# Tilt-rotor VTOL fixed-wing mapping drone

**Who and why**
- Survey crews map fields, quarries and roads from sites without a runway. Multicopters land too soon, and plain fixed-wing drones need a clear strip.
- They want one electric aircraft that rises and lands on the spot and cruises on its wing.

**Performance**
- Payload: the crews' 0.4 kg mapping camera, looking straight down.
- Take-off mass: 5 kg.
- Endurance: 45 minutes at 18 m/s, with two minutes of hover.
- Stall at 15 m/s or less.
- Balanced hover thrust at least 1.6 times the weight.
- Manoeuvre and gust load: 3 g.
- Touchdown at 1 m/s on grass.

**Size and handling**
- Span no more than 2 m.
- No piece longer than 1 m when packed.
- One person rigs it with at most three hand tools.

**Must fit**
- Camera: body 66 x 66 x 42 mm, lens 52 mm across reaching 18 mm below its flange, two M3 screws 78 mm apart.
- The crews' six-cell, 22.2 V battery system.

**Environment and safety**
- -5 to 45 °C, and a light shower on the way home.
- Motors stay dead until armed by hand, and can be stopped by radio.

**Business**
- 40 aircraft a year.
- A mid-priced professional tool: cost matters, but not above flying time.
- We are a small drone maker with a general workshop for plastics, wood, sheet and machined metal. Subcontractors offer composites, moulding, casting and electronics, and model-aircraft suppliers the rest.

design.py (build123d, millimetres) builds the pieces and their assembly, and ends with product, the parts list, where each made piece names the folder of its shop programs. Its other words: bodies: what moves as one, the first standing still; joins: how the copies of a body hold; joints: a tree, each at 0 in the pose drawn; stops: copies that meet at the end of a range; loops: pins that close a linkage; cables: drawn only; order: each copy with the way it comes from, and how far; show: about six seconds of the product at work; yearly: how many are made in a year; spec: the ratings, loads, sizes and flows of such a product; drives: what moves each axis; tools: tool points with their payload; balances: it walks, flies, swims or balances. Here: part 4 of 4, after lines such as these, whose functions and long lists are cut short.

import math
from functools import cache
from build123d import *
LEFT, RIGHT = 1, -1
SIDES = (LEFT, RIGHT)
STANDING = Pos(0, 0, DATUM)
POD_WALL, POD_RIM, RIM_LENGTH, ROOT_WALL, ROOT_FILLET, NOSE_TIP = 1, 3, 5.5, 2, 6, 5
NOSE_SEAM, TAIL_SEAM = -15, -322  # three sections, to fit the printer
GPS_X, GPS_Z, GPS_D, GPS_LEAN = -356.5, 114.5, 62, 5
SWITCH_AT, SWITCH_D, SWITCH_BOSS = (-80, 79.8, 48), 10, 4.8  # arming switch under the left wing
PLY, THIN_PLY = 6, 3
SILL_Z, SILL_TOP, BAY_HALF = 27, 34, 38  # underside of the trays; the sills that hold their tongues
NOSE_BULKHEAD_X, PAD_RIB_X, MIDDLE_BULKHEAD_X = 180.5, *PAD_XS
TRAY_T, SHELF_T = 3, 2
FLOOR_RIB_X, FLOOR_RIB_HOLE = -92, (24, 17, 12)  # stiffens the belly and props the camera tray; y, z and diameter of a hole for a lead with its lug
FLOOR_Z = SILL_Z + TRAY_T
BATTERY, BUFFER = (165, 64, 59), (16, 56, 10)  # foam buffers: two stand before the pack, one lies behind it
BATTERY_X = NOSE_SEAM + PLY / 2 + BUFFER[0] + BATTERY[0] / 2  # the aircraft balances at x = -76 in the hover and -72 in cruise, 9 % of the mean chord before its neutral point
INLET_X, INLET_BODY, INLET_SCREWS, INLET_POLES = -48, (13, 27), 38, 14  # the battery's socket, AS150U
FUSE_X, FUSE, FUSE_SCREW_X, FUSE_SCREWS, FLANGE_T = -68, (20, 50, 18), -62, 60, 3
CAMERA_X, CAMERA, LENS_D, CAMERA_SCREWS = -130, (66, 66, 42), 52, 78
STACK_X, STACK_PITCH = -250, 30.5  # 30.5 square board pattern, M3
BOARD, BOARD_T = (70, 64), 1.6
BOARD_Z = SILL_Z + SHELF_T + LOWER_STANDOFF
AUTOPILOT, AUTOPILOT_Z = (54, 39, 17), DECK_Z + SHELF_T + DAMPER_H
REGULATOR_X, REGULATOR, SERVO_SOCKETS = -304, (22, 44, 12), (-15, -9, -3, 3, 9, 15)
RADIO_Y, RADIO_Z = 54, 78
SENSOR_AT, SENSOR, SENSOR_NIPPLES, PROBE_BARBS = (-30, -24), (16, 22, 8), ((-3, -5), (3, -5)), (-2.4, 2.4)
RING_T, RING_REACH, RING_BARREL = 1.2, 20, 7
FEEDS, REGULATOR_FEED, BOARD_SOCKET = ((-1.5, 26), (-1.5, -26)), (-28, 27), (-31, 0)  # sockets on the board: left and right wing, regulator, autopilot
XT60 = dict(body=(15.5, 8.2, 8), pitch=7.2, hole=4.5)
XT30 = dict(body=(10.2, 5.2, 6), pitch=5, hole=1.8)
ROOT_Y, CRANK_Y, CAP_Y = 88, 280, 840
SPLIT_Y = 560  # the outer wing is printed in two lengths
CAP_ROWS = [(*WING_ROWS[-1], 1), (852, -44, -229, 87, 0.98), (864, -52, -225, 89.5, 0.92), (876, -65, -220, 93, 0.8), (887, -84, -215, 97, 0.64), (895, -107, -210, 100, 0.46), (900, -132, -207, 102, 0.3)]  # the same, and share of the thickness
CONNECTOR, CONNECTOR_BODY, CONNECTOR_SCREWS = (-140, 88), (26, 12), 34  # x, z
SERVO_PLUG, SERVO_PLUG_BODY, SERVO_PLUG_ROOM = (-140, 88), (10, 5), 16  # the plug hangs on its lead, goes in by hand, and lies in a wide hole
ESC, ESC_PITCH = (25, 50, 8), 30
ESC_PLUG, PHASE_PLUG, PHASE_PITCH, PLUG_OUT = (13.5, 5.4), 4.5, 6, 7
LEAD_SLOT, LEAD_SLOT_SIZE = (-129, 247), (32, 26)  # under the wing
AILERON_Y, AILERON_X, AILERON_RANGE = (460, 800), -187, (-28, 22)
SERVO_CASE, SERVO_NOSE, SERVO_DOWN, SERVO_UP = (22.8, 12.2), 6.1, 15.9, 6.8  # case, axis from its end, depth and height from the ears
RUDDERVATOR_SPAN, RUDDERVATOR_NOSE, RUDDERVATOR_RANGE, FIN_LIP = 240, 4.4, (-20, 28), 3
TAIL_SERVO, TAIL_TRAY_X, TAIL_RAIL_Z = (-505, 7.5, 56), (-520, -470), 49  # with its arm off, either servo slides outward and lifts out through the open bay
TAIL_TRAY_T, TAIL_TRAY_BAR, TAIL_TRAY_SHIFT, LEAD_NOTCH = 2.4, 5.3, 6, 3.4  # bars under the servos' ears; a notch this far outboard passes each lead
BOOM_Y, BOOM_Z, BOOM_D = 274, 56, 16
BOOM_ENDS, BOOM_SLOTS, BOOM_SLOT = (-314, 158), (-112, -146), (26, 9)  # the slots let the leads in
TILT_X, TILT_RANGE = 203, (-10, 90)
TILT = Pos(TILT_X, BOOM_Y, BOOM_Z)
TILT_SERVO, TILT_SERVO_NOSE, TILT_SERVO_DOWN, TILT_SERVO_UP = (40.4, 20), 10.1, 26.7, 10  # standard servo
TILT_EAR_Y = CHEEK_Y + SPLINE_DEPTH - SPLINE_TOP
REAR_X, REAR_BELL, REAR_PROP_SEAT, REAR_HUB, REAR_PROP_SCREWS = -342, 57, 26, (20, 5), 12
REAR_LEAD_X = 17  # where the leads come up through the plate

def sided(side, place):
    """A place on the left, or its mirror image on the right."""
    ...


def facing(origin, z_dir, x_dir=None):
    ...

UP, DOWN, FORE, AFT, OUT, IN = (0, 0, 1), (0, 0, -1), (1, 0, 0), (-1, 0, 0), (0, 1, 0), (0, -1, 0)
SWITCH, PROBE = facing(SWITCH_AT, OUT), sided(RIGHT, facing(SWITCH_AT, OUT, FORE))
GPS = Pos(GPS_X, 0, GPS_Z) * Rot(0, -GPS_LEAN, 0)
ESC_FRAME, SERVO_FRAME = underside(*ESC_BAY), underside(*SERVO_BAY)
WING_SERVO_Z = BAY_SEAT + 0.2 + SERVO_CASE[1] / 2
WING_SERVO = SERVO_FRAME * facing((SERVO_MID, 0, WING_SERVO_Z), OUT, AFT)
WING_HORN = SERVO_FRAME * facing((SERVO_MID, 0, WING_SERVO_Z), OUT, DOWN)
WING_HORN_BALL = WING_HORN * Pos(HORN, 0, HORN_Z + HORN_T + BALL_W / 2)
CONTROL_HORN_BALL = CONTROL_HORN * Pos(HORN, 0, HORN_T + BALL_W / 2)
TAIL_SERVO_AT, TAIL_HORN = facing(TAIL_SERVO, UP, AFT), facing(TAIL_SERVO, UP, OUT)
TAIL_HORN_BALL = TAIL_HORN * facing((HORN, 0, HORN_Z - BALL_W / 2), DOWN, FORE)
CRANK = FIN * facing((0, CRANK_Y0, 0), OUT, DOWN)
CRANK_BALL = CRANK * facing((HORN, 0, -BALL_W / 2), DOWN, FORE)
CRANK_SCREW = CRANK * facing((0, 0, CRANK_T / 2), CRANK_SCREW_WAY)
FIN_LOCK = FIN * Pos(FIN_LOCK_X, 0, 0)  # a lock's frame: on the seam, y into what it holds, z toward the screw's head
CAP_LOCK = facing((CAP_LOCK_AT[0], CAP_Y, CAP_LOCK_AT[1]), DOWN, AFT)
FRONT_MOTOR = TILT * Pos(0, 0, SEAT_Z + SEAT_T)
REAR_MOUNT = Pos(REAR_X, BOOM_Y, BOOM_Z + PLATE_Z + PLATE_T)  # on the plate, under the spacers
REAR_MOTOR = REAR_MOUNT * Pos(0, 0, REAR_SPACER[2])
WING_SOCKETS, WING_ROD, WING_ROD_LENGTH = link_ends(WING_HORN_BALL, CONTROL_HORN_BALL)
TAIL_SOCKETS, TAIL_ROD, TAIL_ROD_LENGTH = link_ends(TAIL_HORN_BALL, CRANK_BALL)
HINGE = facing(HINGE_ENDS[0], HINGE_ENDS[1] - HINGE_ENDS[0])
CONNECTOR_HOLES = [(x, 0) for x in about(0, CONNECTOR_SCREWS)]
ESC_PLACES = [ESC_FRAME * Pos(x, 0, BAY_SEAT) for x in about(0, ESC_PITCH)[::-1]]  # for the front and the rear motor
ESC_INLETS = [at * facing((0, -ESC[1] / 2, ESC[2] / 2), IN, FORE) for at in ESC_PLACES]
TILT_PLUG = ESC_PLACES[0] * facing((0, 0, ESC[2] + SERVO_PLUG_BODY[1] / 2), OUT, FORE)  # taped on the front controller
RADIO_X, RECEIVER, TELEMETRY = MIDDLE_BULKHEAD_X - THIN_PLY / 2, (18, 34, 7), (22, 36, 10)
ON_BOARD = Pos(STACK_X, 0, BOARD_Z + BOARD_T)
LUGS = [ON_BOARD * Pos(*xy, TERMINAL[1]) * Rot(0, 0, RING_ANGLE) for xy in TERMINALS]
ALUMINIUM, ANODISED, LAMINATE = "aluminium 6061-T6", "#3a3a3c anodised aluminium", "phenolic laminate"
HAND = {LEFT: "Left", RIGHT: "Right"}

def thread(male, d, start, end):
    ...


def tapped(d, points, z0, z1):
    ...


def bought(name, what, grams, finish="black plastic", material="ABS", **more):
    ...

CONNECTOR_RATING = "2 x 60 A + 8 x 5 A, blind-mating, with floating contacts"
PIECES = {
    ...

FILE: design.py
    **bought("Wing socket", f"wing connector, socket, {CONNECTOR_RATING}", 8, material="PA6", threads=tapped(2, CONNECTOR_HOLES, -ROOT_WALL, -ROOT_WALL - 4)),
    **bought("Wing plug", f"wing connector, plug, {CONNECTOR_RATING}", 9, material="PA6", threads=tapped(2, CONNECTOR_HOLES, PLY, PLY + 4)),
    **bought("Servo socket", "keyed servo socket, 3 pins, 3 A", 0.6, material="PA6"),
    **bought("Servo plug", "keyed servo plug, 3 pins, 3 A", 0.6, material="PA6"),
    **bought("Camera", "mapping camera 24 MP with 25 mm lens, 5 V", 400),
    **bought("Autopilot", "autopilot with inertial unit and barometer, 14 outputs, 5 V 2.5 W", 40, "#50545a plastic"),
    **bought("Servo regulator", "voltage regulator 6S to 6 V 10 A with current limit, a 10 A bus with six outlets of 3 A, and a signal inlet", 25, "#20407a plastic"),
    **bought("Radio receiver", "radio receiver 2.4 GHz, 16 channels, 5 V", 6),
    **bought("Telemetry radio", "telemetry radio 915 MHz 100 mW, 5 V", 14),
    **bought("Airspeed sensor", "differential pressure airspeed sensor, 5 V", 4),
    **bought("Pitot probe", "L-shaped pitot-static probe, tube 4 x 50, foot M10x0.75 with a flat, two barbs", 5, "aluminium", ALUMINIUM, threads=[thread(True, SWITCH_D, (0, 0, 0), (0, 0, -9))]),
    **bought("Satellite receiver", "satellite receiver with compass, 62 across, 5 V", 36, "#6f7072 plastic"),
    **bought("Arming switch", "arming push switch with lamp, 10 mm, 5 V", 3, threads=[thread(True, SWITCH_D, (0, 0, 0), (0, 0, -9))]),
}


def every(name, count):
    return [f"{name}-{k + 1}" for k in range(count)]


def own(side, name, count=1):
    """The copies of a piece on one side, which has so many."""
    return every(name, 2 * count)[count * (side == RIGHT) :][:count]


def one(side, name, count=1, k=0):
    return f"{HAND[side]} {name}-1" if name[0].islower() else own(side, name, count)[k]


def mirror_image(side, v):
    v = Vector(v)
    return Vector(v.X, side * v.Y, v.Z)


def standing(point):
    return Vector(point) + STANDING.position


def motor_parts(side, end):
    """What stands and what turns."""
    return [one(side, f"{end} motor base"), one(side, f"{end} motor stator"), *own(side, f"{end} motor bearing", 2)], [one(side, f"{end} motor bell"), one(side, f"{end} motor rotor")]


def link(side, k):
    return [one(side, "Ball stud", 4, k), one(side, "Ball socket", 4, k)]


def servo(side, k):
    return [one(side, "Surface servo", 2, k), one(side, "Servo arm", 2, k)]


def bodies_of(side):
    hand, studs, sockets = HAND[side].lower(), own(side, "Ball stud", 4), own(side, "Ball socket", 4)
    stud_nuts, link_nuts = own(side, "Stud nut", 3), own(side, "Link nut", 4)
    bracket = [one(side, name) for name in ("drive cheek", "Idler cheek", "Motor seat", "Tilt servo output", "Spline washer", "Spline screw", "Pivot bearing outer ring")]
    return {
        f"{hand} nacelle": [*bracket, *own(side, "Cheek screw", 4), *own(side, "Front motor screw", 4), *motor_parts(side, "Front")[0]],
        f"{hand} front rotor": [*motor_parts(side, "Front")[1], *[one(side, name) for name in ("front propeller", "Propeller washer", "Propeller nut")]],
        f"{hand} rear rotor": [*motor_parts(side, "Rear")[1], one(side, "rear propeller"), *own(side, "Propeller screw", 2)],
        f"{hand} aileron": [one(side, "aileron"), one(side, "Control horn"), studs[1], stud_nuts[1]],
        f"{hand} aileron arm": [servo(side, 0)[1], studs[0], stud_nuts[0]],
        f"{hand} aileron link": [one(side, "Aileron pushrod"), *sockets[:2], *link_nuts[:2]],
        f"{hand} ruddervator": [*[one(side, name) for name in ("Ruddervator", "Torque rod", "Tip pin", "Crank", "Crank screw")], studs[3]],
        f"{hand} ruddervator arm": [servo(side, 1)[1], studs[2], stud_nuts[2]],
        f"{hand} ruddervator link": [one(side, "Tail pushrod"), *sockets[2:], *link_nuts[2:]],
    }


def joints_of(side):
    hand = HAND[side].lower()

    def joint(name, parent, child, at, kind="hinge", turn=1, **more):
        plane = Plane(sided(side, at))
        return {"name": f"{hand} {name}", "type": kind, "on": f"{hand} {parent}" if parent else "frame", "moves": f"{hand} {child}", "at": standing(plane.origin), "axis": plane.z_dir * turn, **more}

    joints = [
        joint("tilt", None, "nacelle", TILT * facing((0, 0, 0), OUT), turn=side, range=TILT_RANGE, lifted=True),  # it tilts forward only in the air
        joint("front rotor", "nacelle", "front rotor", FRONT_MOTOR),
        joint("rear rotor", None, "rear rotor", REAR_MOTOR),
    ]
    for name, hinge, travel, arm, ball in (("aileron", HINGE, AILERON_RANGE, WING_HORN, WING_HORN_BALL), ("ruddervator", CRANK, RUDDERVATOR_RANGE, TAIL_HORN, TAIL_HORN_BALL)):
        joints += [joint(name, None, name, hinge, turn=side, range=travel), joint(f"{name} arm", None, f"{name} arm", arm), joint(f"{name} link", f"{name} arm", f"{name} link", ball, "ball")]
    return joints


def loops_of(side):
    hand = HAND[side].lower()
    balls = (("aileron", Plane(sided(side, CONTROL_HORN_BALL))), ("ruddervator", Plane(sided(side, CRANK_BALL))))
    return [{"between": [f"{hand} {name} link", f"{hand} {name}"], "type": "ball", "at": standing(ball.origin), "axis": ball.z_dir} for name, ball in balls]


def drives_of(side):
    rows = [  # joint, fixed and moving part, rated and peak N m, degrees a second
        ("tilt", [one(side, "Tilt servo"), one(side, "Tilt servo output")], 0.67, 2, 375),
        ("front rotor", [one(side, "Front motor stator"), one(side, "Front motor bell")], 0.4, 0.55, 54000),
        ("rear rotor", [one(side, "Rear motor stator"), one(side, "Rear motor bell")], 0.5, 0.63, 42000),
        ("aileron", servo(side, 0), 0.13, 0.4, 400),
        ("ruddervator", servo(side, 1), 0.13, 0.4, 400),
    ]
    return [{"joint": f"{HAND[side].lower()} {name}", "by": by, "rated": rated, "peak": peak, "speed": speed, "brake": False} for name, by, rated, peak, speed in rows]


def joined(how, host, *others):
    return [[other, host, how] for other in others]


CENTRE, NOSE, TAIL = "Fuselage centre-1", "Fuselage nose-1", "Fuselage tail-1"
HATCH_INSERTS, HATCH_SCREWS = every("Hatch insert", 4), every("Hatch screw", 4)
# Screws in aluminium and steel are set with medium threadlocker, and the pivot bearing with retaining compound; screws in inserts have a nylon patch.
# The outer spar is bonded at the mid wing's root only. It slides in joining rib, outer wing and cap, which grow 1.4 more than it in 30 K.
# Wing pegs and tail sleeves are bonded with the panel plugged in, so that they set in line with the tubes that they slide in.
JOINS = [
    *joined("glue", CENTRE, NOSE, TAIL, "Main bulkhead-1", "Middle bulkhead-1", "Rear bulkhead-1", "Main sleeve-1", "Rear sleeve-1", "Belly pad-2", "Floor rib-1"),
    *joined("glue", NOSE, "Main bulkhead-1", "Nose bulkhead-1", "Pad rib-1", "Belly pad-1"),
    *joined("glue", TAIL, "Rear bulkhead-1", "Tail servo tray-1", "Satellite receiver-1", *every("Tail sleeve", 4)),
    *joined("glue", "Nose bulkhead-1", "Battery tray-1", *every("Battery buffer", 3)[1:]),
    *joined("glue", "Battery tray-1", "Pad rib-1", "Battery buffer-1"),
    *joined("glue", "Main bulkhead-1", "Battery tray-1", "Camera tray-1"),
    *joined("glue", "Camera tray-1", "Floor rib-1", "Airspeed sensor-1"),
    *joined("glue", "Front hatch-1", "Hatch spine-1"),
    *joined("glue", "Middle bulkhead-1", "Camera tray-1", "Avionics tray-1", "Radio receiver-1", "Telemetry radio-1"),
    *joined("glue", "Avionics tray-1", "Rear bulkhead-1", "Servo regulator-1"),
    *joined("press", NOSE, HATCH_INSERTS[0]),
    *joined("press", CENTRE, *HATCH_INSERTS[1:]),
    *joined("press", "Camera tray-1", *every("Tray insert", 6)),
    *joined("press", "Battery socket-1", "Battery plug-1"),
    *joined("solder", "Power board-1", *every("Wing fuse", 2), *every("Board terminal", 2), *every("Feed socket", 2), "Regulator socket-1"),
    *joined("press", "Regulator socket-1", "Regulator plug-1"),
    *joined("tie", "Battery-1", *every("Battery strap", 2)),
    *joined("tie", "Battery tray-1", *every("Battery strap", 2)),
]
for side in SIDES:
    def these(*names):
        return [one(side, name) for name in names]

    JOINS += [
        *joined("glue", *these("inner wing", "Root rib", "Main joiner", "Rear joiner"), one(side, "Servo socket", 2)),
        *joined("glue", *these("Root rib", "Tee nut")),
        *joined("press", *these("Feed socket", "Feed plug")),
        *[[plug, socket, "press"] for plug, socket in zip(own(side, "Servo plug", 2), own(side, "Servo socket", 2))],
        *joined("glue", one(side, "Controller cover"), *own(side, "Speed controller", 2)),
        *joined("glue", one(side, "Speed controller", 2), one(side, "Servo socket", 2, 1)),
        *[join for k in (0, 1) for join in joined("press", one(side, "Speed controller", 2, k), one(side, "Controller plug", 2, k), *own(side, "Phase plug", 6)[3 * k :][:3])],
        *joined("glue", *these("mid wing", "outer wing", "Joining rib", "Outer spar", "Wing peg", "Lock tab", "Lock pin")),
        *joined("glue", *these("outer wing", "Joining rib")),
        *joined("glue", *these("tip cap", "Hinge rod"), one(side, "Lock tang", 2)),  # with its screw out, the cap draws the rod out and frees the aileron
        *joined("press", *these("Lock tab", "Lock pin")),
        *joined("glue", *these("aileron", "Control horn")),
        *joined("glue", *these("Tail panel", "Front tail rod", "Rear tail rod"), one(side, "Lock tang", 2, 1)),
        *joined("glue", *these("Ruddervator", "Torque rod", "Tip pin")),
        *joined("press", *these("Main joiner", "Boom pin")),
        *joined("clamp", one(side, "Boom"), *own(side, "Clamp saddle", 6)[:4], *own(side, "Clamp cap", 4)),
        *joined("glue", one(side, "Boom"), *own(side, "Slot grommet", 2), *own(side, "Boom bush", 2)),
        *joined("press", *these("Idler cheek", "Pivot bearing outer ring")),
    ]


def put(copies, way=None, travel=20, **more):
    copies = [copies] if isinstance(copies, str) else copies
    return {"put": copies, **({"from": Vector(way).normalized(), "travel": travel} if way is not None else {}), **more}


def group(name, *steps):
    return {"group": name, "steps": list(steps)}


def groups_of(side):
    """What is built aside for one side of the aircraft."""
    hand = HAND[side].lower()

    def fit(name, way=None, travel=20, count=1):
        return put(own(side, name, count) if count > 1 else f"@{hand} {name[1:]}" if name[0] == "@" else one(side, name), way and mirror_image(side, way), travel)

    def axis(place, way=1):
        return Plane(sided(side, place)).z_dir * way

    def pushrod(k, rod, name):
        """Onto ball link k go a rod, its two lock nuts and the next link."""
        return [put(one(side, name), axis(rod), 12), *[put(nut, axis(rod), 75) for nut in own(side, "Link nut", 4)[k : k + 2]], put(link(side, k + 1), axis(rod), 12)]

    out, inward, hinge, fin = mirror_image(side, OUT), mirror_image(side, IN), axis(HINGE), axis(CRANK)
    saddles, caps, bushes, servo_screws = own(side, "Clamp saddle", 6), own(side, "Clamp cap", 4), own(side, "Boom bush", 2), own(side, "Servo screw", 4)
    rings, cheek_screws, stud_nuts = [one(side, f"Pivot bearing {ring} ring") for ring in ("outer", "inner")], own(side, "Cheek screw", 4), own(side, "Stud nut", 3)
    return [
        group(f"{hand} tail drive", put(servo(side, 1)), put(link(side, 2), axis(TAIL_HORN_BALL), 10), put(stud_nuts[2], UP, 5), *pushrod(2, TAIL_ROD, "Tail pushrod"), put(one(side, "Crank"), axis(CRANK_BALL, -1), 8)),
        group(f"{hand} root rib", fit("Root rib"), fit("Tee nut", OUT, 10), fit("Wing plug", OUT, 25), fit("Wing plug screw", IN, 12, 2)),
        group(f"{hand} controllers", fit("Controller cover"), put(own(side, "Speed controller", 2), axis(ESC_FRAME)), put(one(side, "Servo socket", 2, 1), axis(ESC_FRAME)),
              put(own(side, "Controller plug", 2), axis(ESC_INLETS[0]), 8), put([*own(side, "Phase plug", 6), one(side, "Servo plug", 2, 1)], axis(TILT_PLUG), 10)),  # the leads hang out of the open bay
        group(f"{hand} main joiner", fit("Main joiner"), fit("Boom pin", DOWN, 20)),
        group(f"{hand} inner wing", fit("inner wing"), fit("@root rib", IN), fit("@main joiner", OUT, 35), fit("Rear joiner", OUT, 35), put(one(side, "Servo socket", 2), out, 12)),
        group(f"{hand} aileron", fit("aileron"), fit("Control horn", DOWN, 12)),
        group(f"{hand} aileron servo", fit("servo cover"), put(servo(side, 0), axis(SERVO_FRAME), 25), put(servo_screws[:2], axis(WING_SERVO), 8)),
        group(f"{hand} aileron link", put(link(side, 0)), *pushrod(0, WING_ROD, "Aileron pushrod")),
        group(f"{hand} tip cap", fit("tip cap"), put(one(side, "Lock tang", 2), inward, 25), put(one(side, "Hinge rod"), -hinge, 12)),
        group(f"{hand} outer wing", fit("mid wing"), fit("Joining rib", OUT, 10), fit("outer wing", OUT, 10), fit("Outer spar", IN, 600), fit("Lock tab", IN), fit("Lock pin", UP, 25),
              fit("@aileron", AFT, 30), put(f"@{hand} tip cap", hinge, 400), put(one(side, "Cap screw"), axis(CAP_LOCK), 14), put(f"@{hand} aileron servo", axis(SERVO_FRAME, -1), 20), put(own(side, "Servo cover screw", 4), axis(SERVO_FRAME, -1), 10),
              fit("@aileron link", OUT, 8), put(stud_nuts[:2], inward, 4)),
        group(f"{hand} ruddervator", fit("Ruddervator"), put(one(side, "Torque rod"), -fin, 50), put(one(side, "Tip pin"), fin, 10)),
        group(f"{hand} tail panel", fit("Tail panel"), put([one(side, "Front tail rod"), one(side, "Rear tail rod"), one(side, "Lock tang", 2, 1)], -fin, 115), put(f"@{hand} ruddervator", -fin, 250), put(own(side, "Tail sleeve", 2), -fin, 30)),
        group(f"{hand} motor on its seat", fit("Motor seat"), put(sum(motor_parts(side, "Front"), []), UP), fit("Front motor screw", DOWN, 12, 4)),
        group(f"{hand} idler cheek", fit("Idler cheek"), put(rings, inward, 6)),
        group(f"{hand} tilt unit", fit("cradle"), put([one(side, "Tilt servo"), one(side, "Tilt servo output")], DOWN, 25), fit("Tilt servo screw", OUT, 10, 4), fit("Tilt plate", UP, 5), fit("Cradle screw", UP, 10, 4),
              fit("drive cheek", OUT, 6), fit("Spline washer", OUT, 3), fit("Spline screw", OUT, 8),
              fit("@motor on its seat", UP, 10), put(cheek_screws[2:], out, 10), fit("Pivot shim", IN, 3), fit("@idler cheek", IN, 6), fit("Pivot pin", IN, 12), put(cheek_screws[:2], inward, 10)),
        group(f"{hand} rear unit", fit("Rear plate"), fit("Rear motor spacer", UP, 10, 4), put(sum(motor_parts(side, "Rear"), []), UP), fit("Rear motor screw", DOWN, 22, 4)),
        group(f"{hand} boom", fit("Boom"), fit("Slot grommet", IN, 8, 2), put(bushes[0], AFT, 8), put(bushes[1], FORE, 8), put(caps, UP, 10), put(saddles[:4], DOWN, 10), fit("Clamp screw", DOWN, 22, 8),
              fit("@tilt unit", UP, 30), fit("@rear unit", UP, 10), fit("Plate screw", UP, 10, 8)),
    ]


def rigging_of(side):
    hand, out, fin, bay = HAND[side].lower(), mirror_image(side, OUT), Plane(sided(side, CRANK)).z_dir, -Plane(sided(side, ESC_FRAME)).z_dir
    return [
        put(f"@{hand} inner wing", out, 200), put(one(side, "Wing thumb screw"), path=[out * -40, (0, 0, 70)]),
        put([one(side, "Wing peg"), one(side, "Servo plug", 2)], out, 30), put(f"@{hand} outer wing", out, 125), put(one(side, "Lock screw"), UP),
        put(f"@{hand} tail panel", fin, 40), put(one(side, "Tail lock screw"), Plane(sided(side, FIN_LOCK)).z_dir, 10), put(one(side, "Crank screw"), Plane(sided(side, CRANK_SCREW)).z_dir, 50),
        put(f"@{hand} boom", DOWN, 15), put(own(side, "Clamp saddle", 6)[4:], DOWN, 10), put(own(side, "Joiner screw", 4), DOWN, 27),
        put(f"@{hand} controllers", bay), put(own(side, "Controller cover screw", 4), bay, 10),
        put(one(side, "rear propeller"), UP, 10), put(own(side, "Propeller screw", 2), UP, 12),
        put(one(side, "front propeller"), UP, 30), put(one(side, "Propeller washer"), UP), put(one(side, "Propeller nut"), UP),
    ]


ORDER = [
    *groups_of(LEFT), *groups_of(RIGHT),
    group("deck", put("Autopilot deck-1"), put(every("Damper", 4), UP, 8), put(every("Damper nut", 4), DOWN, 6)),
    group("power board", put("Power board-1"), put([*every("Wing fuse", 2), *every("Board terminal", 2), *every("Feed socket", 2), "Regulator socket-1"], UP, 6)),
    group("avionics", put("Avionics tray-1"), put(every("Lower standoff", 4), UP, 8), put(every("Standoff nut", 4), DOWN, 6), put("Servo regulator-1", UP), put("Middle bulkhead-1", FORE, 6), put(["Radio receiver-1", "Telemetry radio-1"], AFT)),
    group("camera tray", put("Camera tray-1"), put(every("Tray insert", 6), UP, 5), put("Airspeed sensor-1", UP)),
    group("front hatch", put("Front hatch-1"), put("Hatch spine-1", DOWN, 40)),
    group("nose bulkhead", put("Nose bulkhead-1"), put(every("Battery buffer", 3)[1:], AFT)),
    group("battery tray", put("Battery tray-1"), put("Battery buffer-1", UP)),
    group("nose", put(NOSE), put(HATCH_INSERTS[0], UP), put("@nose bulkhead", AFT, 210), put("Pad rib-1", path=[(-8, 0, 0), (0, 0, 8), (-70, 0, 0)]), put("@battery tray", AFT, 210)),
    group("tail servos", put("Tail servo tray-1"), *[put(f"@{HAND[side].lower()} tail drive", path=[(0, side * TAIL_TRAY_SHIFT, 3.5), (0, 0, 30)]) for side in SIDES], put([one(side, "Servo screw", 4, k) for side in SIDES for k in (2, 3)], UP, 8)),
    group("tail", put(TAIL), put("@tail servos", FORE, 290), put("Satellite receiver-1", Plane(GPS).z_dir)),
    put(CENTRE), put(HATCH_INSERTS[1:], UP), put("Rear bulkhead-1", AFT, 10), put("@avionics", FORE, 320), put("Floor rib-1", path=[(4, 0, 0), (0, 0, 5), (90, 0, 0)]), put("@camera tray", FORE, 180), put("Main bulkhead-1", FORE, 10),
    put("Arming switch-1", OUT), put("Switch nut-1", path=[(0, -50, 0), (0, 0, 100)]), put("Pitot probe-1", IN), put("Probe nut-1", path=[(0, 50, 0), (0, 0, 100)]), put(["Main sleeve-1", "Rear sleeve-1"], OUT, 180),
    *[put(one(side, "Wing socket"), path=[(0, -side * 40, 0), (0, 0, 60)]) for side in SIDES], *[put(own(side, "Wing socket screw", 2), (0, side, 0), 8) for side in SIDES],
    put("@nose", FORE, 10), put("@tail", AFT, 10), put(every("Belly pad", 2), DOWN, 10),
    put("@power board", UP, 110), put(every("Upper standoff", 4), UP, 110), put(every("Cable lug", 2), path=[(0, 0, 20), (-10, 0, 0), (0, 0, 90)]), put(every("Terminal screw", 2), UP, 110), put([*every("Feed plug", 2), "Regulator plug-1"], UP, 110),
    put("@deck", UP, 90), put(every("Deck screw", 4), UP, 90), put("Autopilot-1", UP, 80), put(every("Autopilot screw", 4), UP, 80),
    put("Main fuse-1", path=[(0, 0, 4), (12, 0, 0), (0, 0, 110)]), put(every("Fuse screw", 2), UP, 110), put("Battery socket-1", UP, 120), put(every("Battery socket screw", 2), UP, 110),
    put("Camera-1", UP, 130), put(every("Camera screw", 2), UP, 110), put(["Main spar-1", "Rear spar-1"], OUT, 380),
    *rigging_of(LEFT), *rigging_of(RIGHT),
    put("Battery-1", path=[(0, 0, BUFFER[2] + 1), (1 - BUFFER[0], 0, 0), (0, 0, 110)]), put(every("Battery strap", 2), in_place="threaded"), put("Battery plug-1", UP, 110),
    put("@front hatch", UP, 40), put("Rear hatch-1", UP), put(HATCH_SCREWS, UP),
]


def rotors(turns, rear=None):
    """Diagonal rotors turn the same way."""
    return {"left front rotor": 360 * turns, "right front rotor": -360 * turns, "left rear rotor": -360 * (rear or turns), "right rear rotor": 360 * (rear or turns)}


def controls(tilt, roll=0, pitch=0):
    return {"left tilt": tilt, "right tilt": tilt, "left aileron": roll, "right aileron": -roll, "left ruddervator": pitch, "right ruddervator": pitch}


SHOW = [
    {"move": rotors(3), "seconds": 1.2, "steady": True},
    {"move": {**rotors(7), **controls(90)}, "seconds": 1.6, "steady": True},
    {"move": {**rotors(9, 7), **controls(90, 22, 26)}, "seconds": 0.8, "steady": True},
    {"move": {**rotors(12, 7), **controls(90, -22, -18)}, "seconds": 1.2, "steady": True},
    {"move": {**rotors(16, 11), **controls(0)}, "seconds": 1.6, "steady": True},
]


def cable(d, colour, *points, side=LEFT, bodies=()):
    """A lead through points; the last ones may lie on other bodies than the frame."""
    points = [mirror_image(side, p) for p in points]
    owners = ["frame"] * (len(points) - len(bodies)) + list(bodies)
    legs = [Vector(), *[(b - a) * (b - a).length for a, b in zip(points, points[1:])], Vector()]  # the longer leg sets the way at a point
    ways = [before + after for before, after in zip(legs, legs[1:])]
    return {"d": d, "finish": f"{colour} rubber", "through": [[body, standing(p), way.normalized()] for body, p, way in zip(owners, points, ways)]}


def spot(frame, *point):
    return (frame * Pos(*point)).position


def feed(kind, xy, pole):
    """Where a lead leaves a plug on the board."""
    return spot(ON_BOARD, xy[0] + SIDES[pole] * kind["pitch"] / 2, xy[1], 3 * kind["body"][2])


def outlet(k):
    """A servo socket of the regulator, on the left."""
    return Vector(REGULATOR_X - 5, SERVO_SOCKETS[3 + k], SILL_Z + SHELF_T + REGULATOR[2])


HEADER = Vector(STACK_X - AUTOPILOT[0] / 2 + 4, 0, AUTOPILOT_Z + AUTOPILOT[2] - 7)
PORTS = Vector(STACK_X + AUTOPILOT[0] / 2, 0, AUTOPILOT_Z + 11)
POLES = ((0, "red"), (1, "black"))


def fuselage_cables():
    y, regulator_top, fuse = -INLET_POLES / 2, SILL_Z + SHELF_T + REGULATOR[2], Vector(FUSE_X - 4, FUSE[1] / 2, FLOOR_Z + 11)
    cables = [cable(6.5, "red", (INLET_X, INLET_BODY[1] / 2, 23.2), (-38, 24, 21), (-32, 40, 22), (-38, 55, 25), (-52, 61, 31), (-66, 54, 38), fuse + (0, 14, 0), fuse, side=RIGHT)]
    feeds = [  # plus and minus are laced together along the camera's left side, so that their fields cancel at the compass
        [fuse, fuse + (-3, 12, -1), (-87, 49, 37), (-110, 52, 35), (-140, 50, 40), (-166, 42, 45), (MIDDLE_BULKHEAD_X, 28.5, 46)],
        [(INLET_X - INLET_BODY[0] / 2, -y, 23.2), (-72, 13, 19), (FLOOR_RIB_X + 4, FLOOR_RIB_HOLE[0] - 2, FLOOR_RIB_HOLE[1]), (FLOOR_RIB_X - 4, FLOOR_RIB_HOLE[0] + 2, FLOOR_RIB_HOLE[1]),
         (-114, 47, 22), (-140, 57, 34), (-168, 45, 36.5), (-185, 17, 43), spot(LUGS[1], RING_REACH + 8, 0, RING_BARREL / 2)],
    ]
    for pole, colour in POLES:
        side, start = SIDES[pole], feed(XT30, REGULATOR_FEED, pole)
        cables += [
            cable(6.5, colour, (BATTERY_X - BATTERY[0] / 2, y, 78), (-24, y, 78), (-42, y, 70), (INLET_X, y, FLOOR_Z + 24), side=side),
            cable(6.5, colour, *feeds[pole], spot(LUGS[pole], RING_REACH, 0, RING_BARREL / 2)),
            cable(2.2, colour, start, start + (-2, 1, 8 - 2 * pole), (REGULATOR_X + 12, 22 - 5 * pole, regulator_top + 16), (REGULATOR_X + 6, 17 - 6 * pole, regulator_top)),
        ]
        for side in SIDES:
            start, step = feed(XT60, FEEDS[0], pole), 4 * pole
            cables.append(cable(3.6, colour, start, start + (3, 4, 9), (-236 - step, 46 + step, 64), (-212, 55 + step, 45 + step), (MIDDLE_BULKHEAD_X, 57 + step / 2, 42 + step), (-176, 58 + step / 2, 45 + step), (-160 + 3 * step, 58, 66), (-150 + 4 * step, 62, 83),
                                (CONNECTOR[0] - 9 + 4.5 * step, ROOT_Y - 12, CONNECTOR[1]), side=side))
    for side in SIDES:
        cables += [
            cable(2.2, "grey", HEADER + (0, 11, 0), HEADER + (2, 15, 10), (-258, 33, 90), (-235, 40, 74), (-212, 46, 53), (MIDDLE_BULKHEAD_X, 47.5, 50), (-174, 47, 54), (-152, 46, 72), (-143, 58, 84), (CONNECTOR[0], ROOT_Y - 12, CONNECTOR[1] - 3), side=side),
            cable(2.5, "orange", outlet(0), outlet(0) + (-3, 1, 9), (TAIL_SEAM - 4, 8, 52), (-400, 10, 38), (-460, TAIL_SERVO[1], 41), (TAIL_SERVO[0] - SERVO_NOSE + SERVO_CASE[0], TAIL_SERVO[1], 43), side=side),
            cable(2.2, "grey", PORTS + (0, 12, 0), PORTS + (8, 14, 0), (-213, 36, 82), (-211, RADIO_Y - 4, 80), (RADIO_X - (RECEIVER if side == LEFT else TELEMETRY)[2], RADIO_Y, 80), side=side),
        ]
        for k in (1, 2):  # aileron and tilt servo, each from a socket of its own
            lane = 47.5 + 3.5 * k
            cables.append(cable(2.5, "orange", outlet(k), outlet(k) + (0, 4, 12 - 2 * k), (-296, 36 + 3 * k, 52), (-250, lane + 4, 52), (-212, lane, 53), (MIDDLE_BULKHEAD_X, lane, 52.5), (-175, lane, 57), (-154, lane, 74), (-148 + 3 * k, 60, 89), (CONNECTOR[0] - 9 + 6 * k, ROOT_Y - 12, CONNECTOR[1] + 3), side=side))
    for barb, (x, y) in zip(PROBE_BARBS, SENSOR_NIPPLES):  # total and static pressure, each hose pushed 5 over its barbs
        nipple = Vector(SENSOR_AT[0] + x, SENSOR_AT[1] + y, FLOOR_Z + SENSOR[2] + 5)
        cables.append(cable(3, "clear", spot(PROBE, 0, barb, -15), spot(PROBE, 3, barb + 2, -25), (-58, -46, 58 + barb), nipple + (-6, -5, 16 + barb), nipple + (0, 0, 6), nipple))
    x, y, z = SWITCH_AT
    return cables + [
        cable(3.5, "grey", (REGULATOR_X + 5, -7, regulator_top), (REGULATOR_X + 5, -7, 68), (-294, -3, 90), HEADER + (-6, -1, 12), HEADER + (0, -1, 0)),  # six servo signals and their return
        cable(3, "grey", (STACK_X + BOARD_SOCKET[0] - 4, 0, BOARD_Z + BOARD_T + 2), (-290, 0, 46), (-293, 0, 62), (-289, 0, 76), (STACK_X - AUTOPILOT[0] / 2, 0, AUTOPILOT_Z + 6.5)),
        cable(4, "black", spot(GPS, -GPS_D / 2 - 5, 0, 0), spot(GPS, -GPS_D / 2 - 5, 0, -7), (-380, 0, 91), (TAIL_SEAM, 0, 98), (-280, 0, 107), (-258, 0, 102), (STACK_X, 0, AUTOPILOT_Z + AUTOPILOT[2])),
        cable(2.2, "grey", PORTS + (0, 4, 0), PORTS + (12, 5, -1), (MIDDLE_BULKHEAD_X, 22, 70), (-170, 39, 58), (-125, 45, 50), (x - 12, y - 27, z), (x, y - 14, z)),
        cable(2.2, "grey", PORTS, PORTS + (12, 0, -2), (MIDDLE_BULKHEAD_X, 0, 66), (CAMERA_X - CAMERA[0] / 2, 0, 60)),
        cable(2.2, "grey", PORTS + (0, -4, 0), PORTS + (12, -5, -1), (MIDDLE_BULKHEAD_X, -22, 70), (-170, -39, 62), (-110, -40, 66), (-60, -36, 68), (-34, -20, 62), (SENSOR_AT[0], SENSOR_AT[1] + 6, FLOOR_Z + SENSOR[2])),
    ]

def wing_cables(side):
    cables, plug, nacelle = [], Vector(CONNECTOR[0], ROOT_Y + 12, CONNECTOR[1]), f"{HAND[side].lower()} nacelle"
    for rear, (esc, slot) in enumerate(zip(ESC_PLACES, BOOM_SLOTS)):
        for k, (d, colour) in enumerate(((3, "red"), (2, "grey"), (3, "black"))):
            start = plug + (9 - 9 * k, 0, 3 - 6 * rear)
            cables.append(cable(d, colour, start, start + (0, 12, 0), spot(esc, 4.5 - 4.5 * k, -ESC[1] / 2 - 24, 13 - 2 * rear), spot(esc, 4.5 - 4.5 * k, -ESC[1] / 2 - PLUG_OUT, ESC[2] / 2 + 1), side=side))
        for k in (-1, 0, 1):  # phase leads
            way, lane = 1 - 2 * rear, Vector(0, 3.1 * k, -1.5 - 1.2 * (k == 0))
            mouth = LEAD_SLOT[0] + way * 7 + 3.2 * k * way
            points = [spot(esc, PHASE_PITCH * k * way, ESC[1] / 2 + PLUG_OUT, ESC[2] / 2), spot(esc, 4 * k * way, ESC[1] / 2 + 17, 10), (mouth, 238, 84), (mouth, LEAD_SLOT[1] - 1, 74), (mouth + way * 2, 256, 59 - k), (slot + way * (1 - 2 * k), BOOM_Y - 7.5, BOOM_Z - 1), Vector(slot + way * 24, BOOM_Y, BOOM_Z) + lane]
            if rear:
                points += [Vector(BOOM_ENDS[0] + 2, BOOM_Y, BOOM_Z) + lane, (REAR_X + REAR_LEAD_X + 3, BOOM_Y + 3.1 * k, BOOM_Z + 2), spot(REAR_MOUNT, REAR_LEAD_X, 3.1 * k, -7), spot(REAR_MOTOR, REAR_LEAD_X, 3.1 * k, 0)]
            else:
                y = -9 + 3.1 * k
                points += [Vector(BOOM_ENDS[1] - 2, BOOM_Y, BOOM_Z) + lane, spot(TILT, -38, y / 2 - 2, -6), spot(TILT, -27, y, -13), spot(TILT, 8, y, -14), spot(TILT, 22, y, 2), spot(TILT, 23, y, 25), spot(FRONT_MOTOR, 18.5, y + 2, 4)]
            cables.append(cable(2.6, "black", *points, side=side, bodies=[] if rear else [nacelle] * 3))
    x, z = SERVO_PLUG
    return cables + [
        cable(2.5, "orange", plug + (4.5, 0, 0), plug + (6, 14, 1), (-122, 150, 91), spot(TILT_PLUG, 0, 0, -8), side=side),
        cable(2.5, "orange", spot(TILT_PLUG, 0, 0, 8), (-122, 225, 92), (-124, 246, 86), (-122, 255, 73), (-119, 260, 62), (BOOM_SLOTS[0] - 4, BOOM_Y - 7.5, BOOM_Z + 2), (BOOM_SLOTS[0] + 22, BOOM_Y - 3, BOOM_Z + 3),
              (BOOM_ENDS[1] - 2, BOOM_Y - 3, BOOM_Z + 3), spot(TILT, -37, -1, -4), spot(TILT, -27, -2, -12), spot(TILT, 8, -2, -12.5), spot(TILT, 15, -3, -6), spot(TILT, 14, -9, -1), spot(TILT, TILT_SERVO_NOSE, 4 + TILT_EAR_Y - TILT_SERVO_DOWN, 0), side=side),
        cable(2.5, "orange", plug + (-4.5, 0, 0), plug + (-4, 14, 1), (x, 160, 93), (x, 235, 92), (x, CRANK_Y - 18, z), (x, CRANK_Y - 8, z), side=side),
        cable(2.5, "orange", (x, CRANK_Y + 8, z), (x, CRANK_Y + 30, z), (x + 35, CRANK_Y + 70, z + 2), (x - 20, CRANK_Y + 120, z), (x, CRANK_Y + 170, z), (x, SPLIT_Y - 20, z), (x, SPLIT_Y + 4, z), spot(SERVO_FRAME, -12, -SERVO_DOWN - 9, WING_SERVO_Z + 2), spot(SERVO_FRAME, -8, -SERVO_DOWN, WING_SERVO_Z), side=side),
    ]


# Rails and what hangs on them
#   22.2 V, 40 A in the hover, 94 A at full thrust, 123 A with every motor at its peak: battery, AS150U (the disconnect), 125 A fuse in
#     the plus lead, ring lugs on the power board with its shunts; 10 mm2. Each wing, 60 A peak: 60 A fuse and XT60 on the board, wing connector
#     (4 mm2), two 40 A controllers (XT30, 2.5 mm2), bullet plugs, three phase leads (1.5 mm2) through the boom to each motor, 30 A peak.
#   6 V, 10 A: 7 A fuse and XT30 on the board, servo regulator. Each servo has its own 3 A socket on the regulator's bus and its own
#     lead: two tilt servos (2.5 A at stall) and two aileron servos (0.9 A) over three contacts each of the wing connectors, two
#     ruddervator servos (0.9 A) direct. No servo current passes the autopilot.
#   5 V, 2 A: 1.5 A fuse, the board's converter, six-core lead with voltage and current sense, autopilot. Its ports feed satellite
#     receiver, radio receiver, telemetry, airspeed sensor, camera and arming switch.
#   Autopilot outputs 1 to 4 command the controllers, 5 to 10 the servos, by a signal lead to the regulator. The servos' potentiometers
#     are the only encoders, and there are no brakes. The arming switch and the radio's kill channel cut outputs 1 to 4; the AS150U cuts everything.
#   Orange leads are servo cable (signal, 6 V, return); grey and the receiver's black leads have two to eight cores, a return among them.
CABLES = fuselage_cables() + wing_cables(LEFT) + wing_cables(RIGHT)

product = {
    "name": "Tilt-rotor V-tail VTOL drone",
    "yearly": 40,
    "pieces": PIECES,
    "bodies": {"frame": [CENTRE], **bodies_of(LEFT), **bodies_of(RIGHT)},
    "joins": JOINS,
    "joints": joints_of(LEFT) + joints_of(RIGHT),
    "stops": [{"joint": f"{HAND[side].lower()} tilt", "at": end, "between": [one(side, "drive cheek"), one(side, "cradle")]} for side in SIDES for end in TILT_RANGE],
    "loops": loops_of(LEFT) + loops_of(RIGHT),
    "drives": drives_of(LEFT) + drives_of(RIGHT),
    "tools": [{"on": "Camera tray-1", "at": standing((CAMERA_X, 0, FLOOR_Z)), "payload_kg": 0.4}],
    "balances": True,
    "cables": CABLES,
    "order": ORDER,
    "show": SHOW,
    "spec": {
        "grams": 5000,
        "size": [None, 2 * CAP_ROWS[-1][0], None],
        "volts": 22.2,
        "loads": [{"on": f"{end} motor base-1", "newtons": thrust, "way": UP} for end, thrust in (("Front", 26), ("Rear", 32))],  # full thrust
    },
}
